Our laboratories weigh air filters before and after sampling, and hand weighing takes up skilled staff and mixes up filters.
We need an automatic filter weighing robot that works through a full batch unattended; we expect to place 25 a year.

1. It takes 320 bare quartz fibre filters, 47 mm across, 0.4 mm thick and about 0.1 g each. One person must be able to lift the full load out and carry it, so keep that under 8 kg.
2. It weighs to 1 µg while standing on an ordinary laboratory floor. It must also handle check weights of up to 20 g.
3. Each filter gets an identity that the machine can apply and read back. The mark must stay in the outer 3 mm of the filter.
4. Filters are weighed in clean air at the temperature and humidity that EN 12341 asks for, and must not hold a static charge.
5. At least six reference filters and two further full loads wait in the same air.
6. With the doors shut it stands on 1.9 m by 1.15 m, in a room 2.6 m high. The floor allows 800 kg in all.
7. The site gives one 230 V, 16 A socket, and chilled water, humidifier feed and drain on G1/2 connections. The chiller is ours.
8. Opening a front door, or hitting an emergency stop, must stop all motion. The balance must stay warm through it.
9. This is a premium product: trust in the reading comes before price. The maker is a small instrument workshop with general machine tools and two fitters. It can pay for one small production tool, no more.

The designer's answer:

**320 filters within reach of one fork**

The load is tiny and the count is large. A filter weighs 0.11 g and the heaviest thing carried is 20 g, or 0.2 N. So space, cleanliness and repeatability decide the layout, not strength.

Laid flat at a pitch of 51 mm, 320 filters cover 320 × 0.051² = 0.83 m². That is more than the whole weighing slab of 0.94 × 0.724 m, and a gantry over it would run its slides above open filters. I stack them instead: 20 discs of 16 seats on a turntable. The seats lie on a radius of 130, which again gives 51 mm between them.

A fork then needs only two axes, lift and swivel, if every station lies on one circle round its shaft. I set that circle at 170 and the magazine's axis at 300. Centring block, reader, reference rack and balance share the circle. The coder stands on a bridge over the balance, since the fork can reach both at nearly the same angle. Lift and swivel drives hang under the deck, so their wear falls away from the filters.

The disc pitch follows from the fork. Locating cones stand 6 high, and their staked heads hang 1.2 under the 2.4 disc above. To carry a filter out sideways I need 6 for the cones, 0.8 for the tines and 0.4 for the paper. At a pitch of 15.5 that leaves 15.5 − 2.4 − 1.2 − 7.2 = 4.7 of free height. At 12 it would leave 1.2, shared above and below. Only the steel tines enter the stack: the aluminium arm ends at 143, and the disc's edge is at 300 − 146 = 154.

The discs are FR4 circuit board. One disc has about 477 cm² of surface, so it weighs 477 × 0.24 × 1.85 = 212 g, and the loaded magazine comes to about 6.9 kg. Aluminium discs of the same thickness would bring it to 8.8 kg. Each seat has three cones, or two and an earthing contact. The cones leave the filter 0.1 to 0.25 of play at their feet and catch it about 1.5 off centre at their tips. A machine needs 604 cones, 15,100 a year, so the one production tool goes there.

**Driving the fork and the magazine**

The lift runs from 30 to 365 above the deck. The lowest pick starts at 38.5 and the highest seat is at 339. A 12 × 4 ball screw moves the carriage on a size 15 rail. The moving parts weigh about 3.5 kg, so they need some 40 N with acceleration; the drive is rated at 150 N. At 100 mm/s that is 15 W from a 60 W motor. A ball screw can run back, so the motor has a brake.

The swivel needs hardly 0.01 N m to accelerate, and has 1 N m. Its problem is play. The spur pair has 0.08 at a pitch radius of 30, which is 0.45 at the filter. The gearhead's 15 arcmin, halved by the 2:1 pair, adds 0.37. That is more than a seat's play, so an absolute encoder sits on the fork shaft itself. One count of 17 bits is 0.008 at the filter. The shaft is hollow and takes the fork's earth wire down inside it.

For the turntable I count 9 kg as a solid disc: 9 × 0.146² / 2 = 0.1 kg m². Reaching 45°/s in a quarter of a second takes 0.3 N m; the gearmotor gives 3. The magazine sits on a spigot and one index cone without screws. A hinged arm steadies its top through a ball bearing.

**One microgram on an ordinary floor**

Balance, deck and bridge stand on a granite slab of 155 kg. Its steel stand has its own feet, and only soft foam fills the gap of 8 to the cabinet. The slab and its load, about 200 kg, rest on four rubber mounts of 130 N/mm. They sink 1960 / 520 = 3.8 and swing at √(520,000 / 200) / 2π = 8 Hz. Air mounts would be softer, but need a supply and level control. A glass shield comes down over the pan on a lead screw.

Charge would spoil the reading as surely as a draught. Three plated contacts a disc link the stack to the magazine's base, turntable, spindle and an earthing brush. An ioniser blows on the filter before it is weighed.

**Marking the filter**

Ink adds mass that dries off later. I cut open notches in the rim instead, before the first weighing. The punch's centre lies at 22.95 from the filter's centre and the die hole is 2.4, so a notch is 1.75 deep. The cut area is at most π × 2.4 × 0.4 = 3 mm². Even at 10 MPa that takes 30 N, plus 12 N for the return spring; the solenoid gives 100 N at the end of its stroke. The cut comes 1.5 to 1.9 before that end, where the force is lower, so it is to be tested. Three tapered pins centre the filter, a pad holds it, and a small stepper turns it to each mark. The throat is 3 high, which leaves the laden fork 0.9 above and below. A vision sensor reads the notches.

**A climate in a cabinet**

Air goes from a water-cooled conditioner through a filter fan into the chamber, out by a slotted wall into a side chamber, and back. With the conditioner beside the cabinet, 510 over its ears, the machine would be about 2.2 m wide. Both units therefore go on top. The side chamber holds the two spare magazines: 2 × 292 = 584 in a depth of 740. They weigh 135 N, and the floor on its three bearers is meant for 200 N.

The frame is sawn aluminium profile with grooves, and laser-cut steel sheets slide into them. Bars and sheets need no press tools, but the bars' sections need extrusion dies unless they are found as stock. Two fitters with a hoist can build it tier by tier, but in the workshop: side panels enter above the posts, at 2.31 + 0.71 = 3.0 m. The finished machine's way into the 2.6 m room is to be asked of the buyer. Stations and drives are milled and turned, mostly in aluminium. Motors, bearings, weighing cell, sensor and climate units are bought.

A safety relay, dropped by the stop button or a coded switch at either front door, cuts 24 V to drives, coder, ioniser and suction pump. That alone would leave the fans running, so the relay also drops a contactor that feeds both climate units: 1920 / 230 = 8.3 A, through contacts for 20. The relay can be reset only once the conditioner no longer answers the controller. A broken data cable is silent too, so this doesn't prove the contactor open: before release it needs a mirror contact in the relay's reset loop, which isn't in the model yet. The weighing cell is fed ahead of the relay. The carriage's cables hang in a loop between two clips under the deck; mains and signals run in trays and trunking.

**Building and reaching it**

The stand and slab come first, then the deck with its drives already hung under it, the stations, the bridge and the tested coder. The cabinet grows round them. A sheet that stands in grooves drops in before the next rail closes it in, so it cannot come out later. Where access is needed there are screwed covers, lift-off service doors and a hatch over the water pipes.

**The brief, line by line**

1. 320 filters: met, 20 × 16. Load under 8 kg: met, about 6.9 kg by calculation. Full batch unattended: not shown; the time per filter must be worked out and a whole run tested.
2. 1 µg: the cell resolves it; on a real floor it is to be tested. Floors that shake near 8 Hz will be amplified, so the sites' vibration must be known before the mounts are settled. Check weight of 20 g: the cell takes 22 g, and whether its pan of about 5 g counts toward that is to be confirmed. If so, 25 g is too much, and it needs a pan under 2 g or a larger cell. The fork's arm sags about 0.04. A weight less than some 30 wide would not bridge the tines, so it is a steel disc with the filter's outline, 1.45 thick: π × 23.5² × 1.45 × 0.00795 = 20 g. It waits on a reference shelf. Lighter ones can be thinner, or of aluminium.
3. Marks: the place is met, 1.75 deep of the 3 allowed. Cutting them, and reading them on used filters, is to be tested. The code of notches that tells filters apart is still to be worked out.
4. EN 12341 climate and static charge: provided for, to be tested. The heat and moisture balance for 19 to 21 °C and 45 to 50 % humidity comes first.
5. Reference filters: met, seven places beside the check weight's. Two further loads: met for the space. Their two magazines are extra, with 580 more cones each.
6. Floor space: met, 1.68 × 1.02 m over handles and water unions, within 1.9 × 1.15. Height: met, 2.33 m under 2.6. Mass: 600 to 700 kg by estimate, to be weighed.
7. Supply: met. 1800 + 120 W and a 480 W supply at full load draw about 11 A of the 16. All four water connections are G1/2.
8. Stop: to be tested, once the contactor's mirror contact is in the reset loop. The circuit cuts the power of every drive, both climate units, ioniser and suction pump, and the balance stays fed. Turntable and fork have no brake and coast to rest, which is to be timed. The fans run down too, and before release that must be timed as well. The air then has to settle again after every stop.
9. Cost: not costed. At 25 a year the two fitters have about two weeks a machine; their hours are not worked out. One production tool: missed as drawn. The moulded cones take it, and the frame and doors use four profile sections with grooves and lands of their own, which need extrusion dies unless they are found as stock. Dies would go beyond the one tool, so before release any section that isn't stock must be redrawn round one that is, and its grooves, lands and screw ports worked out anew with the sheets, hinges and screws that they hold. The model doesn't have this yet: it still has all four sections as first drawn.

Weak spots still open: the rim cones stand 46.0 apart, so an undersized filter of 46.2 is hardly held in its seat. The buyer must name the smallest filter before the cones' tool is made; thicker cones, with those at the rim set further out, would narrow the gap. The swivel's gear play is measured, not removed, so the drive must be tested for hunting. Coder, lift, fork and turntable share the slab with the balance, so all four must stand still during a weighing.

design.py (build123d, millimetres) builds the pieces and their assembly, and ends with product, the parts list, where each made piece names the folder of its shop programs. Its other words: bodies: what moves as one, the first standing still; joins: how the copies of a body hold; joints: a tree, each at 0 in the pose drawn; stops: copies that meet at the end of a range; couples: gears, screws, belts and cables; cables: drawn only; order: each copy with the way it comes from, and how far; show: about six seconds of the product at work; carries: the load of its use; yearly: how many are made in a year; spec: the ratings, loads, sizes and flows of such a product; drives: what moves each axis; tools: tool points with their payload; unit: two parts of one bought reducer or screw. Part 1 of 7:

FILE: design.py
"""Filter weighing robot: a magazine of 320 filters on a turntable, a lifting and swivelling fork
five stations on the fork's circle, and the climate cabinet round them."""
import math

from build123d import *


UP, DOWN, LEFT, RIGHT, FRONT, BACK = (0, 0, 1), (0, 0, -1), (-1, 0, 0), (1, 0, 0), (0, -1, 0), (0, 1, 0)
LOW = (Align.CENTER, Align.CENTER, Align.MIN)
CUT, FLIP = Mode.SUBTRACT, Rot(180, 0, 0)


def polar(r, angle, z=0):
    return (r * math.cos(math.radians(angle)), r * math.sin(math.radians(angle)), z)


def ring(r, count, z, start=0):
    return [polar(r, start + 360 * k / count, z) for k in range(count)]


def grid(xs, ys, zs):
    return [(x, y, z) for x in xs for y in ys for z in zs]


def both(half, about=0):
    return (about - half, about + half)


def mid(span):
    return (span[0] + span[1]) / 2


def size(span):
    return span[1] - span[0]


def inset(span, by):
    return (span[0] + by, span[1] - by)


def level(points, z):
    return [(p[0], p[1], z) for p in points]


def facing(point, way, along=None):
    return Location(Plane(point, x_dir=along, z_dir=way))


# ---------------------------------------------------------------- standard screws
CAP, BUTTON, SUNK, GRUB, DOWEL = "Cap screw", "Button screw", "Countersunk screw", "Set screw", "Dowel"
STANDARD = {CAP: "ISO4762", BUTTON: "ISO7380", SUNK: "ISO10642", GRUB: "ISO4026", DOWEL: "ISO2338"}
PITCH = {2.5: 0.45, 3: 0.5, 4: 0.7, 5: 0.8, 6: 1, 8: 1.25, 12: 1.75}
TAP_DRILL = {2.5: 2.05, 3: 2.5, 4: 3.3, 5: 4.2, 6: 5, 8: 6.8, 12: 10.2}
CLEAR = {2.5: 2.9, 3: 3.4, 4: 4.5, 5: 5.5, 6: 6.6, 8: 9}
HEAD = {2.5: 4.5, 3: 5.5, 4: 7, 5: 8.5, 6: 10, 8: 13}
KEY = {2.5: 2, 3: 2.5, 4: 3, 5: 4, 6: 5, 8: 6}
COUNTERBORE = {2.5: 5.2, 3: 6.5, 4: 8.2, 5: 9.8, 6: 11, 8: 14}
WASHER = {4: (4.3, 9, 0.8), 5: (5.3, 10, 1), 8: (8.4, 13, 0.8)}  # ISO 7089; the M8 washer is a serrated one
DOWEL_PRESS, DOWEL_SLIP = -0.02, 0.02
FASTENERS = []


class Screws:
    """A set of like screws: their seats in a frame, the way that their heads face, and the body that carries them.
    Set screws, shaft nuts and every screw on a moving body go in with medium threadlocker. A dowel's seat is its middle."""

    def __init__(self, frame, kind, d, length, seats, up=UP, body="frame", washer=False):
        self.frame, self.kind, self.d, self.length, self.body = frame, kind, d, length, body
        self.size = f"{'M' * (kind != DOWEL)}{d:g}x{length:g}"
        self.name = f"{kind} {self.size}"
        self.seats = [frame * facing(seat, up) for seat in seats]
        self.raised = WASHER[d][2] if washer else 0
        self.places = [seat * Pos(0, 0, self.raised - length / 2 * (kind == DOWEL)) for seat in self.seats]
        before = sum(len(s.places) for s in FASTENERS if s.name == self.name)
        self.copies = [f"{self.name}-{before + k + 1}" for k in range(len(seats))]
        before = sum(len(s.washers) for s in FASTENERS if s.d == d)
        self.washers = [f"Washer M{d}-{before + k + 1}" for k in range(len(seats) * washer)]
        FASTENERS.append(self)

    def seen_from(self, frame):
        return [(frame or self.frame).inverse() * place for place in self.places]


# ---------------------------------------------------------------- layout; heights count from the deck's top
GRANITE_TOP, DECK_T = 781, 10
DECK = Pos(0, 0, GRANITE_TOP + DECK_T)
REACH = 170  # fork axis to filter centre
CODER_AT, BALANCE_AT, READER_AT, RACK_AT, MAGAZINE_AT, BLOCK_AT = 0, 7, 90, 127, 180, 225
FORK_AT, FORK_Z = 60, 100
FORK_TURN, FORK_TRAVEL = (-30, 240), (30, 365)
FILTER_D, FILTER_T = 47, 0.4
CLOSE_CIRCLE, EASY_CIRCLE = FILTER_D + 0.2, FILTER_D + 0.5  # clear circles of the cones and pins that locate a filter

DECK_X, DECK_Y, DECK_R = (-529, 70), (-178, 292), 20
DECK_SCREWS = Screws(DECK, SUNK, 6, 25, grid((-492, 46), (-146, 260), [0]))
DECK_EARTH = (0, -123, 0)
DECK_EARTH_SCREW = Screws(DECK, SUNK, 4, 16, [DECK_EARTH])
SHAFT_OPENING = 32
SWITCH_L, SWITCH_GAP, LUG_T, LUG_L = 50, 1, 0.8, 17

# Magazine
SEATS, LEVELS, SEAT_R, LEVEL_PITCH = 16, 20, 130, 15.5
SEAT_STEP = 360 / SEATS
MAG = DECK * Pos(polar(REACH + SEAT_R, MAGAZINE_AT))
DISC_R, DISC_T = 146, 2.4
POCKET_D, MOUTH_W, FINGER_Y, FINGER_W, FINGER_TIP = 39, 36, 5, 3, 4
CONE_D, CONE_TOP_D, CONE_H, CONE_PIN, CONTACT_PIN = 8, 5, 6, 3, 6
STUD_D, STAKE_D, STAKE_H = CONE_PIN - 0.1, 5.6, 1.2  # the cone's stud is heat-staked under the board
CONE_R, RIM_CONE_REACH = (EASY_CIRCLE + CONE_D) / 2, (CLOSE_CIRCLE + CONE_D) / 2  # from the seat's centre to its inner cone and its two rim cones
RIM_CONE_R = SEAT_R * math.cos(math.pi / SEATS) + math.sqrt(RIM_CONE_REACH**2 - (SEAT_R * math.sin(math.pi / SEATS)) ** 2)
CONTACT_SEATS = (4, 10, 15)  # uneven, so that the discs stack one way only
CONTACT_BODY = 9.5
DISC_CONES = ring(RIM_CONE_R, SEATS, 0, SEAT_STEP / 2) + [polar(SEAT_R - CONE_R, k * SEAT_STEP) for k in range(SEATS) if k not in CONTACT_SEATS]
DISC_CONTACTS = [polar(SEAT_R - CONE_R, k * SEAT_STEP) for k in CONTACT_SEATS]
VENT_D, VENT_R = 26, 66
TABLE_D, TABLE_Z, MAG_BASE_Z = 270, (7, 19), (19, 29)
LEVEL_Z = [MAG_BASE_Z[1] + LEVEL_PITCH * (k + 1) for k in range(LEVELS)]
INDEX_AT, INDEX_R, INDEX_D, INDEX_MARKS = -3.5 * SEAT_STEP, 124, 16, 7.5
ROD_D, ROD_TOP = 16, LEVEL_Z[-1] + 0.1
HANDLE_D, HANDLE_TOP, CROSS_PIN_Z, CROSS_PIN_L = 22, 372.5, 364, 60
REGISTER_D, REGISTER_DEEP = 30, 3  # spigot that centres the magazine
ROD_SCREW = Screws(MAG, SUNK, 6, 20, [(0, 0, MAG_BASE_Z[0] + REGISTER_DEEP)], DOWN, "magazine")

# Turntable drive
HOUSING_Z, HOUSING_D, HOUSING_PILOT, HOUSING_FLANGE, HOUSING_FLANGE_Z = (-66, -5), 72, 60, 100, (-20, -DECK_T)
SPINDLE_FLANGE, SPINDLE_FLANGE_Z = 54, (-3.5, TABLE_Z[0])
BEARINGS = {"6005": (25, 47, 12, 32), "6004": (20, 42, 12, 27), "6000": (10, 26, 8, 15), "608": (8, 22, 7, 12.5), "625": (5, 16, 5, 8.5)}  # bore, outside, width, inner ring
BEARING_SEAT = {name: sizes[1] for name, sizes in BEARINGS.items()}  # J7: outer rings that stand still are pushed in by hand
CENTRE_SEAT = BEARING_SEAT["608"] - 0.02  # N7 in the holding arm, where the inner ring is free
JOURNAL = {name: sizes[0] + 0.006 for name, sizes in BEARINGS.items()}  # k5
SPACER_PLAY, SPACER_WALL = 0.1, 2  # the lock nuts clamp the inner rings against sleeves, faced 0.02 shorter than the housings' lands for preload
PILLAR_AT, PILLAR_L, MOTOR_PLATE, MOTOR_PLATE_T = both(22), 50, 54, 6
MOTOR_D, MOTOR_PILOT, MOTOR_HOLES, MOTOR_SHAFT, MOTOR_SHAFT_L = 42, 25, 16, 8, 22
COUPLING_Z = (10, 40)
TABLE_DRIVE = MAG * Pos(0, 0, HOUSING_Z[0] - PILLAR_L - MOTOR_PLATE_T)
HOME_AT, BRUSH_R, BRUSH_Z = polar(62, 90), BEARINGS["6005"][0] / 2 + SPACER_WALL, -36
HOUSING_SCREWS = Screws(MAG, CAP, 5, 12, ring(43, 4, -5.5, 45))
TABLE_SCREWS = Screws(MAG, CAP, 4, 14, ring(21, 4, TABLE_Z[1] - 5.5, 45), UP, "magazine")
HOME_TARGET = Screws(MAG, CAP, 4, 8, level([HOME_AT], TABLE_Z[0]), DOWN, "magazine")

# Holding arm
POST_REACH, POST_D, POST_SPIGOT = 184, 38, 25
ARM = MAG * Pos(-POST_REACH, 0, 0)
FOOT_X, FOOT_Y, FOOT_T, FOOT_SLOT = both(30), both(38), 15, 4
ARM_W, ARM_Z, ARM_BOSS_Z, ARM_SEAM, SPIGOT_TOP = 46, (384, 404), 374, 75, 394
HINGE_L, HINGE_W, HINGE_T, HINGE_BARREL, HINGE_AXIS, HINGE_SCREW = 31, 36, 7, 18, 10, (20, 10)
ARM_HINGE = ARM * Pos(ARM_SEAM - 10, 0, ARM_Z[1])
ARM_OPENS = 85
BOW_PITCH, BOW_D, BOW_OUT, BOW_X = 64, 8, 24, 124
FOOT_SCREWS = Screws(ARM, CAP, 5, 16, grid(both(19), both(27), [FOOT_T - 6]))
POST_SCREW = Screws(ARM, CAP, 8, 20, [(0, 0, 8.5)], DOWN)
HEAD_GRUB = Screws(ARM, GRUB, 8, 10, [(0, POST_SPIGOT / 2 + 10, SPIGOT_TOP - 6)], BACK)
HEAD_HINGE_SCREWS = Screws(ARM_HINGE, SUNK, 4, 16, grid([-HINGE_SCREW[0]], both(HINGE_SCREW[1]), [HINGE_T]))
ARM_HINGE_SCREWS = Screws(ARM_HINGE, SUNK, 4, 16, grid([HINGE_SCREW[0]], both(HINGE_SCREW[1]), [HINGE_T]), UP, "holding arm")
BOW_SCREWS = Screws(ARM, CAP, 4, 35, grid(both(BOW_PITCH / 2, BOW_X), [7], [mid(ARM_Z)]), BACK, "holding arm")
HEAD_EARTH, ARM_EARTH = (31, 0, ARM_Z[0]), (BOW_X, 0, ARM_Z[1])
HEAD_EARTH_SCREW = Screws(ARM, CAP, 4, 8, [HEAD_EARTH], DOWN)
ARM_EARTH_SCREW = Screws(ARM, BUTTON, 4, 25, [ARM_EARTH], UP, "holding arm")

# Lift
LIFT_HEAD_X, LIFT_HEAD_Y, LIFT_HEAD_Z = both(42), (-100, 32), (-25, -DECK_T)
COLUMN_X, COLUMN_Y, LIFT_FOOT_Z = both(22), (-100, -80), (-478, -458)
BALL_SCREW_Y, BALL_SCREW_D, BALL_SCREW_LEAD = -40, 12, 4
RAIL_MID, RAIL_L, RAIL_PITCH, RAIL_H, RUNNER_HOLES = -247, 400, 40, 16, both(12.5)
SHAFT_D, SHAFT_BORE, SHAFT_DROP, BUSH_D = 25, 9, 445, 28  # the bush's housing is H7
SHAFT_RUN_D, WHEEL_SEAT_D, WHEEL_SEAT_TOP = SHAFT_D - 0.1, SHAFT_D - 0.04, 54
CARRIAGE = DECK * Pos(0, 0, FORK_Z - SHAFT_DROP)
CARRIAGE_X, CARRIAGE_Z = both(33), both(25)
BACK_PLATE_Y, BACK_PLATE_Z = (COLUMN_Y[1] + RAIL_H, -56), (-35, 47)
LIFT_DRIVE = DECK * Pos(0, BALL_SCREW_Y, LIFT_FOOT_Z[0] - PILLAR_L - MOTOR_PLATE_T)
RAIL_HOLES = [RAIL_MID - 4.5 * RAIL_PITCH + k * RAIL_PITCH for k in range(10)]
LIMITS = [(14.5, COLUMN_Y[1] + 4 - SWITCH_GAP, z) for z in (-58, -437)]
BUFFER_Y = mid(BACK_PLATE_Y)
LIFT_SCREWS = Screws(DECK, CAP, 6, 16, grid(both(30), (20, -60), [-6.5]))
LIFT_DOWELS = Screws(DECK, DOWEL, 4, 10, level([(-34, 0), (34, -80)], -DECK_T))
# The head's screws are tightened with the carriage at the top, so that the shaft centres the bush
COLUMN_TOP_SCREWS = Screws(DECK, CAP, 6, 20, grid(both(12), [mid(COLUMN_Y)], [LIFT_HEAD_Z[1] - 6.5]))
COLUMN_FOOT_SCREWS = Screws(DECK, CAP, 6, 20, grid(both(12), [mid(COLUMN_Y)], [LIFT_FOOT_Z[0] + 9]), DOWN)
RAIL_SCREWS = Screws(DECK, CAP, 3, 12, grid([0], [COLUMN_Y[1] + 5.5], RAIL_HOLES), BACK)
RUNNER_SCREWS = Screws(CARRIAGE, CAP, 3, 8, grid(RUNNER_HOLES, [BACK_PLATE_Y[1] - 3.4], RUNNER_HOLES), BACK, "carriage")
CARRIAGE_SCREWS = Screws(CARRIAGE, CAP, 4, 16, grid(both(28), [BACK_PLATE_Y[0]], both(17)), FRONT, "carriage")
BALL_NUT_HOLES = [(x, y + BALL_SCREW_Y, z) for x, y, z in ring(16, 4, CARRIAGE_Z[0] - 10, 45)]
BALL_NUT_SCREWS = Screws(CARRIAGE, CAP, 4, 20, BALL_NUT_HOLES[:2], DOWN, "carriage")
CARRIAGE_EARTH = (27, 18, CARRIAGE_Z[0])
CARRIAGE_EARTH_SCREW = Screws(CARRIAGE, CAP, 3, 6, [CARRIAGE_EARTH], DOWN, "carriage")
# Two clips hold the ends of the carriage's cable loop
P_CLIP_D, P_CLIP_AXIS, P_CLIP_LEG, P_CLIP_T = 10, 6.2, 13, 2.4
P_CLIPS = [DECK * Location(Plane((COLUMN_X[1], mid(COLUMN_Y) - P_CLIP_LEG, RAIL_MID), x_dir=BACK, z_dir=RIGHT)), CARRIAGE * Location(Plane((CARRIAGE_X[1], 15, -14), x_dir=FRONT, z_dir=RIGHT))]
P_CLIP_SCREWS = [Screws(clip, BUTTON, 4, 8, [(P_CLIP_LEG, 0, P_CLIP_T)], UP, body) for clip, body in zip(P_CLIPS, ("frame", "carriage"))]

# Swivel
MODULE, WHEEL_TEETH, PINION_TEETH, BACKLASH, GEAR_W, GEAR_HUB = 1, 60, 30, 0.04, 8, 10
PINION_Y, GEAR_Z, SWIVEL_PLATE_Z = MODULE * (WHEEL_TEETH + PINION_TEETH) / 2, 33, (CARRIAGE_Z[1], 31)
SWIVEL_MOTOR = CARRIAGE * Pos(0, PINION_Y, SWIVEL_PLATE_Z[0])
SWIVEL_PILOT, SWIVEL_SHAFT = 20, 6
SWIVEL_PLATE_SCREWS = Screws(CARRIAGE, SUNK, 4, 14, grid(both(26), both(18), [SWIVEL_PLATE_Z[1]]), UP, "carriage")
SWIVEL_MOTOR_SCREWS = Screws(SWIVEL_MOTOR, SUNK, 3, 10, ring(14, 4, size(SWIVEL_PLATE_Z), 45), UP, "carriage")
WHEEL = CARRIAGE * Pos(0, 0, GEAR_Z)
PINION = CARRIAGE * Pos(0, PINION_Y, GEAR_Z)
GRUB_Z = GEAR_W + GEAR_HUB / 2
KEY_W, KEY_L, KEY_X, KEYWAY_TOP = 8, 20, (SHAFT_D / 2 - 4, SHAFT_D / 2 + 3), SHAFT_D / 2 + 3.3  # DIN 6885 A 8 x 7
KEY_SEAT = Plane((KEY_X[0], 0, GEAR_Z + (GEAR_W + GEAR_HUB) / 2), x_dir=UP, z_dir=RIGHT)
WHEEL_GRUB = Screws(WHEEL, GRUB, 4, 6, [(KEY_X[1] + 6, 0, GRUB_Z)], RIGHT, "fork")
PINION_GRUB = Screws(PINION, GRUB, 4, 6, [(SWIVEL_SHAFT / 2 - 0.5 + 6, 0, GRUB_Z)], RIGHT, "pinion")
# An absolute encoder reads the fork shaft itself, so the gears' play does not reach the filter and the swivel needs no homing run
ENCODER_D, ENCODER_BORE, ENCODER_Z, ENCODER_EAR, ENCODER_LEGS, SHAFT_END = 38, 12, (-52, -36), 2, both(26), -56
ENCODER_SCREWS = Screws(CARRIAGE, CAP, 3, 20, grid(ENCODER_LEGS, [0], [ENCODER_Z[1] - ENCODER_EAR]), DOWN, "carriage")

# Fork; z = 0 is the tines' top
FORK = DECK * Pos(0, 0, FORK_Z) * Rot(0, 0, FORK_AT)
FORK_W, FORK_END, FORK_T, FORK_HUB_Z, FORK_SPIGOT = 20, 143, 4, -10, 14
TINE_R, TINE_W, TINE_T, TINE_SIDE, TINE_MID = 16, 3, 0.8, 8, 10
FORK_CLAMP = Screws(FORK, CAP, 3, 20, [(-12, 12, (FORK_HUB_Z + FORK_T) / 2)], BACK, "fork")
FORK_DOWEL = Screws(FORK, DOWEL, 2, 8, [(9.2, 0, FORK_HUB_Z)], UP, "fork")
TINE_SCREWS = Screws(FORK, BUTTON, 3, 4, [(68, -6, -TINE_T), (68, 6, -TINE_T), (118, 0, -TINE_T)], DOWN, "fork")
FORK_EARTH = (50, 0, FORK_T)
FORK_EARTH_SCREW = Screws(FORK, BUTTON, 3, 4, [(FORK_EARTH[0], 0, FORK_T + 0.5)], UP, "fork")


def station(angle):
    """Origin under the filter's centre, +x away from the fork's axis."""
    return DECK * Rot(0, 0, angle) * Pos(REACH, 0, 0)


# Centring block
BLOCK = station(BLOCK_AT)
BLOCK_W, BLOCK_H, SPIKE_D, SPIKE_TIP, SPIKE_H, SPIKE_R = 62, 36, 14, 1.2, 23, 25.5
BLOCK_SPIKES = [polar(SPIKE_R, a, BLOCK_H) for a in (-90, 0, 90)]
BLOCK_SCREWS = Screws(BLOCK, CAP, 5, 40, grid(both(24), both(24), [BLOCK_H - 5.5]))

# Reference rack; +x from its post to its filters
RACK_POST = Vector(-84, 213, 0)
RACK_ARM = Vector(polar(REACH, RACK_AT)) - RACK_POST
RACK_TURN = math.degrees(math.atan2(RACK_ARM.Y, RACK_ARM.X))
RACK_FOOT = DECK * Pos(RACK_POST)
RACK = RACK_FOOT * Rot(0, 0, RACK_TURN)
RACK_SEAT = Pos(RACK_ARM.length, 0, 0) * Rot(0, 0, RACK_AT + 180 - RACK_TURN)
RACK_FOOT_X, RACK_FOOT_Y, RACK_FOOT_T, RACK_POST_D, RACK_STEM = both(36), (-100, 28), 12, 32, 16
SHELVES, SHELF_PITCH, CARRIER_T, RACK_R, COVER_T = 8, 22, 6, 34.5, 1.5
SHELF_Z = [114 + SHELF_PITCH * k for k in range(SHELVES)]
SPACER_L = SHELF_PITCH - CARRIER_T - DISC_T
CARRIER_Z = [z - DISC_T - CARRIER_T for z in SHELF_Z]
CAP_Z = (SHELF_Z[-1] + SPACER_L, SHELF_Z[-1] + SPACER_L + 12)
COVER_Z, COVER_LEGS, KEY_ROD, KEY_ROD_L = (CARRIER_Z[0] - 2, CAP_Z[0] - 1), (45, 12), (10, -22), 180
SHELF_CONES = [(-CONE_R, 0, 0), *[(x - SEAT_R, y, 0) for x, y, _ in (polar(RIM_CONE_R, a) for a in both(SEAT_STEP / 2))]]
REFERENCE_FILTERS, WEIGHT_T = 2, 1.45  # the check weight, a disc of 20 g with a filter's outline, lies on the next shelf
STACK_PLAY = 3  # the post enters the cap so far and leaves as much room, more than eight boards can vary
EARTH_LANDS, EARTH_LAND_D = ring(11, 3, 0), 1  # plated holes whose gold lands the spacers press on
RACK_DOWEL = Screws(RACK, DOWEL, 4, 10, [(10, 0, RACK_FOOT_T)])  # with the cross pin and the key rod it clocks the shelves to the foot
RACK_PIN = Screws(RACK, DOWEL, 3, 28, [(0, 0, CARRIER_Z[0] + 2)], BACK)
RACK_FOOT_SCREWS = Screws(RACK_FOOT, CAP, 5, 16, grid(both(28), (-89, -17), [RACK_FOOT_T - 5.5]))
RACK_POST_SCREW = Screws(RACK_FOOT, SUNK, 6, 25, [(0, 0, 0)], DOWN)
RACK_CAP_SCREW = Screws(RACK, SUNK, 5, 25, [(0, 0, CAP_Z[1])])
COVER_SCREWS = Screws(RACK, BUTTON, 3, 8, grid([COVER_LEGS[1] - 6], [RACK_R + COVER_T], (CARRIER_Z[0] + CARRIER_T / 2 + SHELF_PITCH, CARRIER_Z[-1] + CARRIER_T / 2)), BACK)

# Reading station
READER = station(READER_AT)
READER_BASE_X, READER_BASE_T, STAGE_X, STAGE_Y, STAGE_Z = (-66, 118), 7, (-44, 76), both(35), (19, 27)
READER_RING_Z, CAMERA_Z, CAMERA_X, CAMERA_W, CAMERA_CAP, CAMERA_PLUG = (37, 45), (104, 232), (-35, 45), 78, 4, 5
READER_SPIKES = [polar(SPIKE_R, a, READER_RING_Z[1]) for a in (-125, -62, 0, 62, 125)]
READER_SEAT = round(READER_RING_Z[1] + SPIKE_H - (SPIKE_H - 1) * (2 * SPIKE_R - FILTER_D - SPIKE_TIP) / (SPIKE_D - SPIKE_TIP), 1)  # where a filter rests in the cones
STAGE_FEET, RING_FEET = [(-35, 0, 0), (52, -12, 0), (52, 12, 0)], grid((-32, -1), both(30), [0])
READER_PILLAR_X, READER_PILLAR_W, READER_PILLAR_Y = (31, 72), 28, both(21)
MAST_X, MAST_Y, MAST_TOP_Z, MAST_HOLE = (82, 102), (-38, -14), (156, 168), (92, -52)
READER_SCREWS = Screws(READER, SUNK, 5, 14, grid((-56, 110), both(29), [READER_BASE_T]))
STAGE_LOW_SCREWS = Screws(READER, SUNK, 4, 12, level(STAGE_FEET, 0), DOWN)
STAGE_SCREWS = Screws(READER, SUNK, 4, 12, level(STAGE_FEET, STAGE_Z[1]))
RING_SCREWS = Screws(READER, SUNK, 3, 25, level(RING_FEET, READER_RING_Z[1]))
CAMERA_SCREWS = Screws(READER, CAP, 4, 25, grid([39], READER_PILLAR_Y, [CAMERA_Z[0] - 19]), DOWN)
READER_PILLAR_SCREWS = Screws(READER, CAP, 4, 16, grid((52, 65), READER_PILLAR_Y, [STAGE_Z[0]]), DOWN)
MAST_SCREWS = Screws(READER, SUNK, 4, 16, grid([mid(MAST_X)], both(6, mid(MAST_Y)), [0]), DOWN)
MAST_TOP_SCREWS = Screws(READER, SUNK, 4, 20, grid([mid(MAST_X)], both(6, mid(MAST_Y)), [MAST_TOP_Z[1]]))

# Balance and draft shield
PAN = DECK * Pos(polar(REACH, BALANCE_AT))
BALANCE_PLATE_X, BALANCE_PLATE_Y = (-85, 182), both(84)
CELL_X, CELL_Y, CELL_Z, CELL_FEET = (-58, 156), both(71), (2, 62), grid((-68, 166), both(56), [0])
PAN_RING_D, PAN_RING_BORE, PAN_RING_Z, LOAD_PIN_Z, PAN_FOOT_Z = 104, 70, (CELL_Z[1], 74), 66, 72
STEM_D, STEM_L, STEM_FLAT, STEM_COLLAR = 4, 6, 1.5, 8  # the pan plugs into the load pin, and lifts out under the raised shield
PAN_T, PAN_W, PAN_GAP, PAN_FRONT, PAN_ROOT, PAN_BACK, PAN_TOP, PAN_BEND = 0.5, 18, 7, 8, 13, 19, 87, 1
PAN_SEAT = PAN * Pos(0, 0, PAN_FOOT_Z) * Rot(0, 0, BALANCE_AT)
SHIELD_STROKE, BELL_D, BELL_H, BELL_WALL = 30, 84, 52, 2.5
SHIELD_Z, SHIELD_ROD_D, ROD_SOCKET, BALL_BUSH_SEAT, BALL_BUSH_L = (136, 148), 7.99, 8.05, 14.98, 24  # the rod is g6, for the ball bush
SHIELD_SCREW, SHIELD_ROD, SHIELD_HOME, SHIELD_ROD_Z, SHIELD_LEAD = (72, 0), (72, 32), (72, -28), 96, 2
STEPPER_W, STEPPER_L, STEPPER_CAP, STEPPER_SHAFT, STEPPER_HOLES = 28, 32, 5.5, 5, both(11.5)  # NEMA 11
CELL_SCREWS = Screws(PAN, CAP, 5, 16, level(CELL_FEET, 8), washer=True)
BALANCE_PLATE_SCREWS = Screws(PAN, SUNK, 6, 25, grid((-20, 120), [0], [0]))
PAN_RING_SCREWS = Screws(PAN, SUNK, 3, 16, ring(47, 3, PAN_RING_Z[1], 60))
PAN_SCREW = Screws(PAN_SEAT, CAP, 2.5, 5, [(0, 0, PAN_T)])
IONISER = DECK * Pos(240, -135, -DECK_T) * Rot(0, 0, 20)
IONISER_SCREWS = Screws(IONISER, CAP, 6, 16, grid(both(35), [0], [4]))

# Bridge
BRIDGE_X, BRIDGE_Y, BRIDGE_Z, CHEEK_T, CHEEK_W, CHEEK_R = (124, 316), (-219, 249), (190, 200), 10, 266, 34
CHEEK_FOOT_T, CHEEK_FOOT_W, CHEEK_WAIST, CHEEK_KNEE = 7, 292, 246, 55
WINDOW_X, WINDOW_Y = (148, 256), (-200, -114)
CHEEK_Y = (BRIDGE_Y[0] + CHEEK_T / 2, BRIDGE_Y[1] - CHEEK_T / 2)
CHEEKS = [DECK * Pos(mid(BRIDGE_X), y, 0) for y in CHEEK_Y]
BRIDGE_SCREWS = Screws(DECK, CAP, 4, 16, grid(inset(BRIDGE_X, 8), CHEEK_Y, [BRIDGE_Z[1] - 4.2]))
CHEEK_SCREWS = Screws(DECK, CAP, 5, 20, grid(both(CHEEK_FOOT_W / 2 - 7, mid(BRIDGE_X)), CHEEK_Y, [CHEEK_FOOT_T - DECK_T]), washer=True)
SHIELD_MOTOR = PAN * Pos(*SHIELD_SCREW, BRIDGE_Z[0]) * FLIP * Rot(0, 0, -90)  # its socket looks out of the bridge's open right side
SHIELD_MOTOR_SCREWS = Screws(SHIELD_MOTOR, CAP, 2.5, 10, grid(STEPPER_HOLES, STEPPER_HOLES, [-7]), DOWN)
SHIELD_ROD_SCREW = Screws(PAN, SUNK, 4, 16, [(*SHIELD_ROD, BRIDGE_Z[1])])
SHIELD_NUT, LEAD_NUT_HOLES = PAN * Pos(*SHIELD_SCREW, SHIELD_Z[1]), both(9.5)
SHIELD_NUT_SCREWS = Screws(SHIELD_NUT, CAP, 3, 16, grid(LEAD_NUT_HOLES, [0], [-size(SHIELD_Z)]), DOWN, "shield")
# Silver-filled epoxy joins the bell's coating to the carrier's bare bore; a limp lead earths the carrier at the bridge, on masked spots
TERMINAL_T, TERMINAL_L = 0.5, 15
SHIELD_LUG, BRIDGE_LUG = PAN * Pos(54, -28, SHIELD_Z[1]) * Rot(0, 0, 90), PAN * Pos(120, -28, BRIDGE_Z[0]) * Rot(0, 0, 90) * FLIP
SHIELD_EARTH, BRIDGE_EARTH = Screws(SHIELD_LUG, BUTTON, 3, 6, [(0, 0, TERMINAL_T)], UP, "shield"), Screws(BRIDGE_LUG, BUTTON, 3, 6, [(0, 0, TERMINAL_T)])

# Coder; its frame stands under the filter's centre
CODER = station(CODER_AT)
CODER_BASE_X, CODER_BASE_Y, CODER_BASE_Z = (-47, 147), (-103, 106), (BRIDGE_Z[1], 208)
UPRIGHT_X, CODER_Y, CODER_LEFT = (41, 49), (-64, 45), -38
SHELF_PLATE_Z, TOP_PLATE_Z, HEAD_PLATE_Z, GUARD_Z, TAB_Z = (395, 403), (453, 461), (360, 368), (328, 336), (274, 282)
SIDE_PLATE_X = (50, 58)
UPRIGHT_WINDOWS, LOOM_HOLE = [((-56, -24), (322, 350)), ((-50, -10), (371, 389))], (-5, 438)
SHIELD_CABLE = (CODER.inverse() * PAN * Pos(*SHIELD_HOME, CODER_BASE_Z[1])).position
PUNCH_X, PUNCH_D, PUNCH_CLEARANCE, PUNCH_SHANK, PUNCH_STROKE, PLUNGER_Y, MARK_DEEP = 6, 2.4, 0.04, 3, 5, -47, 1.75
PUNCH_R = FILTER_D / 2 - MARK_DEEP + PUNCH_D / 2  # the punch overhangs the rim by 0.65, so every mark is an open notch
PUNCH_Y = -math.sqrt(PUNCH_R**2 - PUNCH_X**2)
SUPPORT_X, SUPPORT_Y = (-14, 39), (CODER_Y[0], -39)
DIE_X, DIE_Y, DIE_Z, DIE_LAND, STRIPPER_Z, THROAT, THROAT_LEAD = both(17, PUNCH_X), (-66, -18), (310, 320), 2, (320, 324.5), 3, 1
DIE_BUTTON_D, DIE_RELIEF_D = 5, 2.8  # the cutting hole is in a hardened and ground button to ISO 8977, which stands on the chute
PUNCH_TIP = DIE_Z[1] + THROAT + 0.5
RAM_Z, GUIDE_PINS, GUIDE_PIN_D, GUIDE_PIN_L, YOKE_TOP, PUNCH_ROD_TOP = (330, 350), grid(both(10.5, PUNCH_X), [-59], [DIE_Z[0]]), 5, 50, 365, 392
RAM_BUSH_D, RAM_BUSH_L, RAM_BUSH_BORE = 9, 8, GUIDE_PIN_D + 0.02  # the pressing mandrel sizes the bushes to the m6 pins
SUCTION_Z, CHUTE_Z, BANJO_THREAD = 277, (268, DIE_Z[0]), 12
SUCTION_PORT = (PUNCH_X - 2, SUPPORT_Y[0], SUCTION_Z)
RECESS_Z, MOTOR_SEAT_Z, MOTOR_SEAT_PLAY = 205, 204, 0.1  # a pocket in the recess locates the table's motor
# The spindle's bore stands on the end of the motor's shaft; its top is faced to suit the motor, which brings the table level with the die
TURNER_Z, TURNER_SHOULDER, HOME_Z, STEPPER_SHAFT_L, TABLE_HUB = (242, 305), 271, 258, 20, 4
HOLD_STROKE, HOLD_ROD_D, PAD_D, PAD_Z, CROSSHEAD_Z, HOLD_PIN, SOLENOID_BORE = 10, 8, 30, (329, 341), (384, 392), (-18, 6), 36
ROD_GUIDE_W, ROD_GUIDE_Z = 24, (HEAD_PLATE_Z[0] - 6, HEAD_PLATE_Z[0])
GUIDE_SCREW_L, GUIDE_SCREW_THREAD = 25, 7
HOLD_TRAVEL = PAD_Z[0] - DIE_Z[1]  # the pad meets the table with a millimetre of the solenoid's stroke to spare
HEX_PILLARS, TAB_LEFT, GUARD_LEFT = grid([-31], (-23, 38), [HEAD_PLATE_Z[1]]), -28, -30
# The tab rises until its three pins stand round the filter and centre it; the table stays at the die's height
CENTRE_PIN_D, CENTRE_PIN_NOSE, CENTRE_PIN_TAPER = 6, 7, 10
CENTRE_PINS = ring((CLOSE_CIRCLE + CENTRE_PIN_D) / 2, 3, TAB_Z[1], 98)
TAB_TRAVEL, TAB_SCREW, TAB_ROD = (-1, 17), (26, 35), (30, 13)  # screw, rod and ball bush are those of the draft shield
# The rod alone guides the tab. The spindle only keeps it from turning, in a bush that is slotted toward the rod
TAB_BUSH, TAB_FLOAT, TAB_BUSH_L, TAB_BUSH_PRESS, TAB_SLOT_AT = (6, 10, 6), 0.6, 13, 0.04, math.degrees(math.atan2(TAB_ROD[1], TAB_ROD[0]))
# Two pins in the upright end the tab's travel, 2 short of the spindle's shoulder and of the table
TAB_STOPS = Screws(CODER, DOWEL, 4, 16, grid([UPRIGHT_X[0]], [-8], inset((TAB_Z[0] + TAB_TRAVEL[0], TAB_Z[1] + TAB_TRAVEL[1]), -2)), LEFT)
TAB_MOTOR, TAB_NUT = CODER * Pos(*TAB_SCREW, CODER_BASE_Z[1]), CODER * Pos(*TAB_SCREW, TAB_Z[0]) * FLIP
NOZZLES, AIR_PORT = [(-20, -23, HEAD_PLATE_Z[0]), (33, -44, HEAD_PLATE_Z[0])], (33, CODER_Y[0], mid(HEAD_PLATE_Z))
NOZZLE_STUD, NOZZLE_BALL, SENSED_SPOT = 4, (0, 0, -9), (-14, -15, DIE_Z[1])
SADDLES, SADDLE_T, SADDLE_EYE = grid([UPRIGHT_X[1]], [-60.5], (277, 314, 366)), 7, (5, 4, 0)
TOP_PLATE_HOLES, BRIDGE_HOLE = grid([-31], (20, -8, -42), [TOP_PLATE_Z[1]]), (175, 150, BRIDGE_Z[1])
BOX_Y, BOX_Z, BOX_T, BOX_STANDOFFS, BOARD_SIZE, BOARD_T = (-67, 45), (247, 378), 1.5, (45, 8, 30), (96, 116), 1.6
BOX_X = (UPRIGHT_X[1] + BOX_STANDOFFS[0], UPRIGHT_X[1] + sum(BOX_STANDOFFS) + 2 * BOX_T + BOARD_T)
BOX_PORTS, GROMMET_HOLE = grid([118], (-30, 8, 30), [0]), 14
BOX_GROMMETS = level(BOX_PORTS, BOX_Z[0]) + level(BOX_PORTS[:2], BOX_Z[1] - BOX_T)
BOX_POSTS = [(y, z) for y in both(40, mid(BOX_Y)) for z in both(45, mid(BOX_Z))]
BOARD = CODER * Location(Plane((BOX_X[0] + BOX_T + BOX_STANDOFFS[1], mid(BOX_Y), mid(BOX_Z)), x_dir=BACK, z_dir=RIGHT))
TUBE_D, TUBE_Y, TUBE_Z, TUBE_X, TUBE_END, ELBOW_LEG, TUBE_IN = 12, -78, 220, 121, 80, 26, 15
CODER_HOLE = 7  # leaves room to set the coder on the fork's circle with a gauge disc
CODER_FEET = grid(inset(CODER_BASE_X, 7), inset(CODER_BASE_Y, 7), [CODER_BASE_Z[1]])
CODER_SCREWS = Screws(CODER, CAP, 5, 16, CODER_FEET, washer=True)
UPRIGHT_SCREWS = Screws(CODER, SUNK, 4, 20, grid([mid(UPRIGHT_X)], (-50, -10, 30), [CODER_BASE_Z[0]]), DOWN)
SUPPORT_SCREWS = Screws(CODER, SUNK, 5, 20, grid(inset(SUPPORT_X, 10), [mid(SUPPORT_Y)], [CODER_BASE_Z[0]]), DOWN)
CHUTE_SCREWS = Screws(CODER, CAP, 4, 35, grid(both(8.5, SUCTION_PORT[0]), [SUPPORT_Y[0]], (304, 291)), FRONT, washer=True)
DIE_SCREWS = Screws(CODER, CAP, 3, 16, grid((PUNCH_X - 2, PUNCH_X + 12), [-44], [STRIPPER_Z[1] - 3]))
STRIPPER_PINS = grid(both(10.5, PUNCH_X), [-33], [DIE_Z[1] - 1])  # two dowels in the die locate the stripper
STRIPPER_DOWELS = Screws(CODER, DOWEL, 4, 10, STRIPPER_PINS)
YOKE_SCREWS = Screws(CODER, CAP, 3, 10, grid([PUNCH_X], both(12, PLUNGER_Y), [RAM_Z[1] + 4]), UP, "punch")
STEPPER = CODER * Pos(0, 0, MOTOR_SEAT_Z)
STEPPER_SCREWS = Screws(STEPPER, CAP, 2.5, 5, grid(STEPPER_HOLES, STEPPER_HOLES, [-1.5]), DOWN)
TURNER_GRUB = Screws(CODER, GRUB, 3, 4, [(-2 - 4, 0, TURNER_Z[0] + 6)], LEFT, "coder table")
CODER_TABLE_SCREW = Screws(CODER, CAP, 3, 10, [(0, 0, TURNER_Z[1] + 3)], UP, "coder table")
TAB_MOTOR_SCREWS = Screws(TAB_MOTOR, CAP, 2.5, 8, grid(STEPPER_HOLES, STEPPER_HOLES, [-5]), DOWN)
TAB_ROD_SCREW = Screws(CODER, SUNK, 4, 14, [(*TAB_ROD, CODER_BASE_Z[0])], DOWN)
TAB_NUT_SCREWS = Screws(TAB_NUT, CAP, 3, 12, grid(LEAD_NUT_HOLES, [0], [-size(TAB_Z)]), DOWN, "centring")
ROD_GUIDE_SCREWS = Screws(CODER, CAP, 3, 14, grid(both(8.5), both(8.5), [HEAD_PLATE_Z[1]]))
SADDLE_SCREWS = Screws(CODER, BUTTON, 3, 12, [(x + SADDLE_T, y, z + dz) for x, y, z in SADDLES for dz in both(5)], RIGHT)
GUARD_SCREWS = Screws(CODER, CAP, 4, 16, grid([UPRIGHT_X[1]], (-5, 20), [mid(GUARD_Z)]), RIGHT)
HEAD_PLATE_SCREWS = Screws(CODER, CAP, 4, 16, grid([UPRIGHT_X[1]], (-25, 15), [mid(HEAD_PLATE_Z)]), RIGHT)
SHELF_PLATE_SCREWS = Screws(CODER, SUNK, 3, 16, grid([mid(UPRIGHT_X)], (-56, 37), [SHELF_PLATE_Z[1]]))
SIDE_PLATE_SCREWS = Screws(CODER, CAP, 4, 16, grid([mid(SIDE_PLATE_X)], (-40, 20), [SHELF_PLATE_Z[0]]), DOWN)
TOP_PLATE_SCREWS = Screws(CODER, SUNK, 3, 16, grid([mid(SIDE_PLATE_X)], (-54, 35), [TOP_PLATE_Z[1]]))
PILLAR_TOP_SCREWS = Screws(CODER, SUNK, 4, 16, level(HEX_PILLARS, TOP_PLATE_Z[1]))
PILLAR_LOW_SCREWS = Screws(CODER, CAP, 4, 16, level(HEX_PILLARS, HEAD_PLATE_Z[0]), DOWN)
PUNCH_COIL, HOLD_COIL = CODER * Pos(PUNCH_X, PLUNGER_Y, TOP_PLATE_Z[0]), CODER * Pos(0, 0, TOP_PLATE_Z[0])
PUNCH_COIL_SCREWS = Screws(PUNCH_COIL, CAP, 4, 14, [(-12, 12, size(TOP_PLATE_Z)), (12, -12, size(TOP_PLATE_Z))])
HOLD_COIL_SCREWS = Screws(HOLD_COIL, CAP, 3, 12, [(-10, -10, size(TOP_PLATE_Z)), (10, 10, size(TOP_PLATE_Z))])
PUMP = CODER * Pos(SIDE_PLATE_X[1] + 8, -46, SHELF_PLATE_Z[1])
PUMP_SCREWS = Screws(PUMP, SUNK, 3, 16, grid([-8 - size(SIDE_PLATE_X)], [0], (18, 34)), LEFT)
SOCKET = CODER * Pos(UPRIGHT_X[1], -58, 236)
CRADLE_X, SOCKET_LEAD = 13, (10, 0, 14)
SOCKET_SCREW = Screws(SOCKET, CAP, 3, 20, [(CRADLE_X, 0, -6)], RIGHT)
BOX_SCREWS = Screws(CODER, BUTTON, 3, 8, [(BOX_X[1], y, z) for y, z in BOX_POSTS], RIGHT)
SCREEN_SCREWS = Screws(CODER, BUTTON, 3, 6, [(BOX_X[0], -57, 367), (BOX_X[0], -23, 257)], LEFT)  # inside, their nuts clamp the cables' screens
CLIP = CODER * Pos(TUBE_X, -30, CODER_BASE_Z[1])
CLIP_SCREW = Screws(CLIP, SUNK, 3, 10, [(0, 0, 4)])

# Granite and its stand, in the floor's frame
GRANITE_X, GRANITE_Y, GRANITE_T = (-529, 411), (-242, 482), 92
GRANITE_BORE, GRANITE_WINDOWS, GRANITE_DUCT, DUCT_D = 150, [(both(68), (-115, 75)), (both(25), (-140, -90))], (285, 340), 60
DUCT_LANES = {lane: polar(18, 50 * lane) for lane in range(3, 10)}  # the cables' places round the suction hose
SLAB_SEAL_W, SLAB_SEAL_Z = 11, (765, 777)  # soft foam closes the gap of 8 round the slab, and keeps the slab in its middle
GRANITE_INSERTS = (DECK_SCREWS, BALANCE_PLATE_SCREWS, CHEEK_SCREWS, IONISER_SCREWS)
LEG_X, LEG_Y, LEG_Z, LEG_W, LEG_WALL, LEG_PLATE_T, STAND_RAIL_Z = (-470, 350), (-175, 415), (58, 637), 60, 4, 12, (260, 600)
# Each damper bears 50 kg at 130 N/mm, so the slab swings at 8 Hz; the stand's feet are screwed out by the 4 that it sinks
DAMPER_D, DAMPER_H, DAMPER_THREAD, DAMPER_STUD = 40, GRANITE_TOP - GRANITE_T - LEG_Z[1] - LEG_PLATE_T, 8, 23
STAND_RAILS = [facing(p, RIGHT) for p in grid([LEG_X[0] + LEG_W / 2], LEG_Y, STAND_RAIL_Z)]

# Cabinet, in the floor's frame
FLOOR = Location()
CAB_X, CAB_Y, CAB_H, BAR, BAR_WALL, NARROW_BAR = (-1065, 555), (-330, 570), 2325, 80, 2.5, 45
GROOVE_W, GROOVE_DEEP, GROOVE_AT, INNER_GROOVE_AT, PORTS, SHEET_T, PANEL_IN = 2, 8, -30, 15, both(20), 1.5, 7.5
LAND, LAND_AT, GROOVE_LEAD = 7, -20, 1
EDGE_BREAK = 0.3  # on the free edges of covers, service doors, roof, rear vents and electrics plate
# The sawn ends of all profiles are brushed by hand, inside and out, before anodising
# Above the sill a bead of silicone seals every sheet in its grooves and corners
RAIL_Z, END_PLATE_T = (98, 803, 1578, 2283), LEG_PLATE_T
POST_X, POST_Y, POST_Z = inset(CAB_X, BAR / 2), inset(CAB_Y, BAR / 2), (RAIL_Z[0] - BAR / 2, CAB_H - END_PLATE_T)
CLEAR_X, CLEAR_Y = inset(CAB_X, BAR), inset(CAB_Y, BAR)
TIERS = [(low + BAR / 2, high - BAR / 2) for low, high in zip(RAIL_Z, RAIL_Z[1:])]
WALL_X, STRIP_X, LOW_MULLION_X, TOP_MULLION_X = (-538, 420), -75, (-453, 49), -57
JAMB_X = inset(WALL_X, -INNER_GROOVE_AT)
CEILING_Z, SIDE_FLOOR_Z = RAIL_Z[2] - INNER_GROOVE_AT, RAIL_Z[1] + INNER_GROOVE_AT
PANEL_Y = CAB_Y[0] + BAR / 2 + GROOVE_AT
SLOT_L, SLOT_W, SLOT_PITCH, SLOT_ROWS, SLOTS, SLOT_MID, SLOT_TOP = 40, 9, (48.5, 15.5), 30, 10, 187, 1306
STIFFENER_Y, STIFFENER_Z, STIFFENER_W = (-72, 458), (830, 1347), 15
LINER_X, LINER_Z = ((WALL_X[0] + 8, STRIP_X - 18), (STRIP_X + 18, WALL_X[1] - 8)), (826, CEILING_Z - 2)
LINER_SCREW_Z = (870, 1143, 1500)
DOOR_W, SIDE_DOOR_W, DOOR_H, DOOR_T, STILE_W, DOOR_OPENS, GLASS_T, GASKET_T, GLASS_GROOVE = 481, 752, 735, 36, 65, 110, 6, 2, 12
DOOR_HINGE_Z, GASKET_SQUEEZE = both(290), 0.35
MEETING_GAP = 8  # each front door's inner corner swings 2.2 into it
SERVICE_DOORS = {"low": (370, 450), "top": (440, 560)}
PLATE_X, PLATE_Z, PLATE_T, DIN_Z, DIN_L = (-960, -600), (75, 805), 4, (640, 420), 330


def bar_frame(centre, inward, high):
    """A profile's frame: x along it, +y into the cabinet, +z the side of its inner groove."""
    return Location(Plane(centre, x_dir=Vector(inward).cross(Vector(high)), z_dir=high))


def panel_frame(centre, outward):
    """An upright sheet's frame: y up, z out of the cabinet."""
    return Location(Plane(centre, x_dir=Vector(UP).cross(Vector(outward)), z_dir=outward))


def swung(shut, angle):
    """A door's frame, turned about its hinge pins."""
    pin = Pos(-1, -DOOR_T - HINGE_AXIS, 0)
    return shut * pin * Rot(0, 0, -angle) * pin.inverse()


RAIL_HIGH = (UP, UP, DOWN, DOWN)
FRONT_RAILS = [bar_frame((mid(CAB_X), POST_Y[0], z), BACK, high) for z, high in zip(RAIL_Z, RAIL_HIGH)]
REAR_RAILS = [bar_frame((mid(CAB_X), POST_Y[1], z), FRONT, high) for z, high in zip(RAIL_Z, RAIL_HIGH)]
SIDE_RAILS = [bar_frame((x, mid(CAB_Y), z), inward, high) for x, inward in zip(POST_X, (RIGHT, LEFT)) for z, high in zip(RAIL_Z, RAIL_HIGH)]
POSTS = [Pos(POST_X[i], POST_Y[j], 0) * Rot(0, 0, 90 * k) for k, (i, j) in enumerate(((0, 0), (1, 0), (1, 1), (0, 1)))]
END_PLATES = [post * Pos(0, 0, POST_Z[1]) for post in POSTS] + [post * Pos(0, 0, POST_Z[0]) * Rot(180, 0, 90) for post in POSTS]
LOW_MULLIONS = [bar_frame((x, POST_Y[0], mid(TIERS[0])), BACK, RIGHT) for x in LOW_MULLION_X]
JAMBS = [bar_frame((x, POST_Y[0], mid(TIERS[1])), BACK, high) for x, high in zip(JAMB_X, (RIGHT, LEFT))]
REAR_MULLIONS = [bar_frame((x, POST_Y[1], mid(TIERS[1])), FRONT, high) for x, high in zip((*JAMB_X, STRIP_X), (RIGHT, LEFT, RIGHT))]
TOP_MULLION = bar_frame((TOP_MULLION_X, POST_Y[0], mid(TIERS[2])), BACK, RIGHT)
PORT_Z = [z + port for z in RAIL_Z for port in PORTS]
POST_PORTS = both(31)
MID_PORTS = [JAMB_X[0] + port for port in PORTS] + [JAMB_X[1] + PORTS[0]]


def frame_screws(seats, way):
    """Their serrated washers bite through the anodising, so each joint of the frame carries the protective earth."""
    return Screws(FLOOR, CAP, 8, 25, seats, way, washer=True)


def tier_screws(xs, y, tier):
    """The screws that hold mullions to the rail under them and to the rail over them."""
    return [frame_screws(grid(xs, [y], [z]), way) for z, way in zip(inset(TIERS[tier], -BAR_WALL), (DOWN, UP))]


LOW_PORTS = grid([x + port for x in LOW_MULLION_X for port in PORTS], [POST_Y[0]], [TIERS[0][1]])
LOW_MULLION_SCREWS = frame_screws(level(LOW_PORTS, TIERS[0][0] - BAR_WALL), DOWN)
MULLION_SPIGOTS = Screws(FLOOR, GRUB, 8, 25, level(LOW_PORTS, TIERS[0][1] + 6))  # they enter the sill from below
JAMB_SCREWS = tier_screws(MID_PORTS, POST_Y[0], 1)
TOP_MULLION_SCREWS = tier_screws([TOP_MULLION_X], POST_Y[0], 2)
REAR_MULLION_SCREWS = tier_screws(MID_PORTS + [STRIP_X + port for port in PORTS], POST_Y[1], 1)

FRONT_RAIL_SCREWS, REAR_RAIL_SCREWS = [[frame_screws(grid([x], [y], PORT_Z), way) for x, way in zip(inset(CLEAR_X, -BAR_WALL), (LEFT, RIGHT))] for y in POST_Y]
SIDE_RAIL_SCREWS = [frame_screws(grid(POST_X, [y], PORT_Z), way) for y, way in zip(inset(CLEAR_Y, -BAR_WALL), (FRONT, BACK))]
END_PLATE_SCREWS = [Screws(plate, SUNK, 6, 25, [(p, p, END_PLATE_T) for p in POST_PORTS]) for plate in END_PLATES]
ROOF_Z = RAIL_Z[3] + BAR / 2
ROOF_SCREWS = Screws(FLOOR, BUTTON, 4, 8, grid(both(600, mid(CAB_X)), inset(POST_Y, LAND_AT), [ROOF_Z + SHEET_T]))
LINER_SCREWS = [Screws(FLOOR, BUTTON, 4, 8, grid(inset(span, 9), [CLEAR_Y[1] - SHEET_T], LINER_SCREW_Z), FRONT) for span in LINER_X]
STIFFENER_SCREWS = Screws(FLOOR, BUTTON, 5, 10, grid([WALL_X[0] + SHEET_T / 2], STIFFENER_Y, STIFFENER_Z), RIGHT)
STIFFENER_MID_SCREW = Screws(FLOOR, BUTTON, 4, 10, [(WALL_X[0] + SHEET_T / 2, STIFFENER_Y[1], LINER_SCREW_Z[1])], RIGHT)
# Spare magazines stand on the side floor. One bearer lies under its free edge and two across it, each screwed on by its bent ends
BEARER_H, BEARER_T, BEARER_FOOT, BEARER_HOLE, BEARER_PITCH = 40, 4, 36, (25, -6), 250
BEARER_X, BEARER_Z = WALL_X[0] - 4, SIDE_FLOOR_Z - (SHEET_T + BEARER_H) / 2
BEARER_SPANS = (CLEAR_Y, (CLEAR_X[0], BEARER_X - BEARER_T))
EDGE_BEARER = Pos(BEARER_X, mid(CLEAR_Y), BEARER_Z) * Rot(0, 0, 180)
CROSS_BEARERS = [Pos(mid(BEARER_SPANS[1]), y, BEARER_Z) * Rot(0, 0, 90) for y in both(BEARER_PITCH / 2, mid(CLEAR_Y))]


def bearer_screws(frame, span, lengths):
    return [Screws(frame, BUTTON, 4, length, [(BEARER_HOLE[0], y, BEARER_HOLE[1])], way) for length, y, way in zip(lengths, both(size(span) / 2 - BEARER_T), (BACK, FRONT))]


EDGE_BEARER_SCREWS = bearer_screws(EDGE_BEARER, BEARER_SPANS[0], (12, 12))
CROSS_BEARER_SCREWS = [s for frame in CROSS_BEARERS for s in bearer_screws(frame, BEARER_SPANS[1], (8, 12))]

BAYS = {"left": (CLEAR_X[0], LOW_MULLION_X[0] - BAR / 2), "middle": inset(LOW_MULLION_X, BAR / 2), "right": (LOW_MULLION_X[1] + BAR / 2, CLEAR_X[1]),
        "side chamber": (CLEAR_X[0], JAMB_X[0] - BAR / 2), "top left": (CLEAR_X[0], TOP_MULLION_X - NARROW_BAR / 2), "top right": (TOP_MULLION_X + NARROW_BAR / 2, CLEAR_X[1])}
REAR_BAYS = (BAYS["side chamber"], inset((JAMB_X[0], STRIP_X), BAR / 2), inset((STRIP_X, JAMB_X[1]), BAR / 2))
FRONT_PANELS = {bay: panel_frame((mid(BAYS[bay]), PANEL_Y + SHEET_T / 2, mid(TIERS[tier])), FRONT) for bay, tier in zip(BAYS, (0, 0, 0, 1, 2, 2))}
REAR_PANEL_Y = CAB_Y[1] - (PANEL_Y - CAB_Y[0]) - SHEET_T / 2
REAR_PANELS = [panel_frame((mid(CAB_X), REAR_PANEL_Y, mid(TIERS[tier])), BACK) for tier in (0, 2)]
REAR_CHAMBER_PANELS = [panel_frame((mid(bay), REAR_PANEL_Y, mid(TIERS[1])), BACK) for bay in REAR_BAYS]
SIDE_PANEL_X = inset(CAB_X, BAR / 2 + GROOVE_AT + SHEET_T / 2)
SIDE_PANELS = [panel_frame((x, mid(CAB_Y), mid(TIERS[tier])), way) for x, way in zip(SIDE_PANEL_X, (LEFT, RIGHT)) for tier in (0, 2)]
RIGHT_PANEL = panel_frame((SIDE_PANEL_X[1], mid(CAB_Y), mid(TIERS[1])), RIGHT)
LINERS = [panel_frame((mid(span), CLEAR_Y[1], mid(LINER_Z)), FRONT) for span in LINER_X]
WALLS = [panel_frame((x - SHEET_T / 2, 0, 0), RIGHT) for x in WALL_X]
STIFFENERS = [WALLS[0] * Pos(y, 0, 0) for y in STIFFENER_Y]
CEILING, SIDE_FLOOR, ROOF = Pos(0, 0, CEILING_Z - SHEET_T / 2), Pos(0, 0, SIDE_FLOOR_Z - SHEET_T / 2), Pos(0, 0, ROOF_Z)
STOP_AT, SWITCH_AT, GLAND_AT, DATA_AT, VENTS_AT = (-135, 245), (110, 200), (300, -220), (300, -100), (-300, 120)
HANGING_HOLES = grid(both(450), both((size(TIERS[0]) + PANEL_IN) / 2), [0])  # hold the rear panel on the mill and in the coating booth; the grooves hide them
M20_HOLE, M22_HOLE, BEHIND_WALL, STOP_COLLAR_T = 20.3, 22.3, WALL_X[1] + 30, 1  # 22.3 to IEC 60947-5-1
STOP, MAIN_SWITCH = FRONT_PANELS["middle"] * Pos(*STOP_AT, SHEET_T), FRONT_PANELS["right"] * Pos(*SWITCH_AT, SHEET_T)
CEILING_GLANDS = grid([BEHIND_WALL], (465, 425), [SHEET_T])
GLANDS = [REAR_PANELS[0] * Pos(*GLAND_AT, SHEET_T), *[CEILING * Pos(at) for at in CEILING_GLANDS]]
DATA_SOCKET = REAR_PANELS[0] * Pos(*DATA_AT, SHEET_T)
SWITCH_SCREWS = Screws(MAIN_SWITCH, BUTTON, 4, 8, grid(both(24), both(24), [3]))
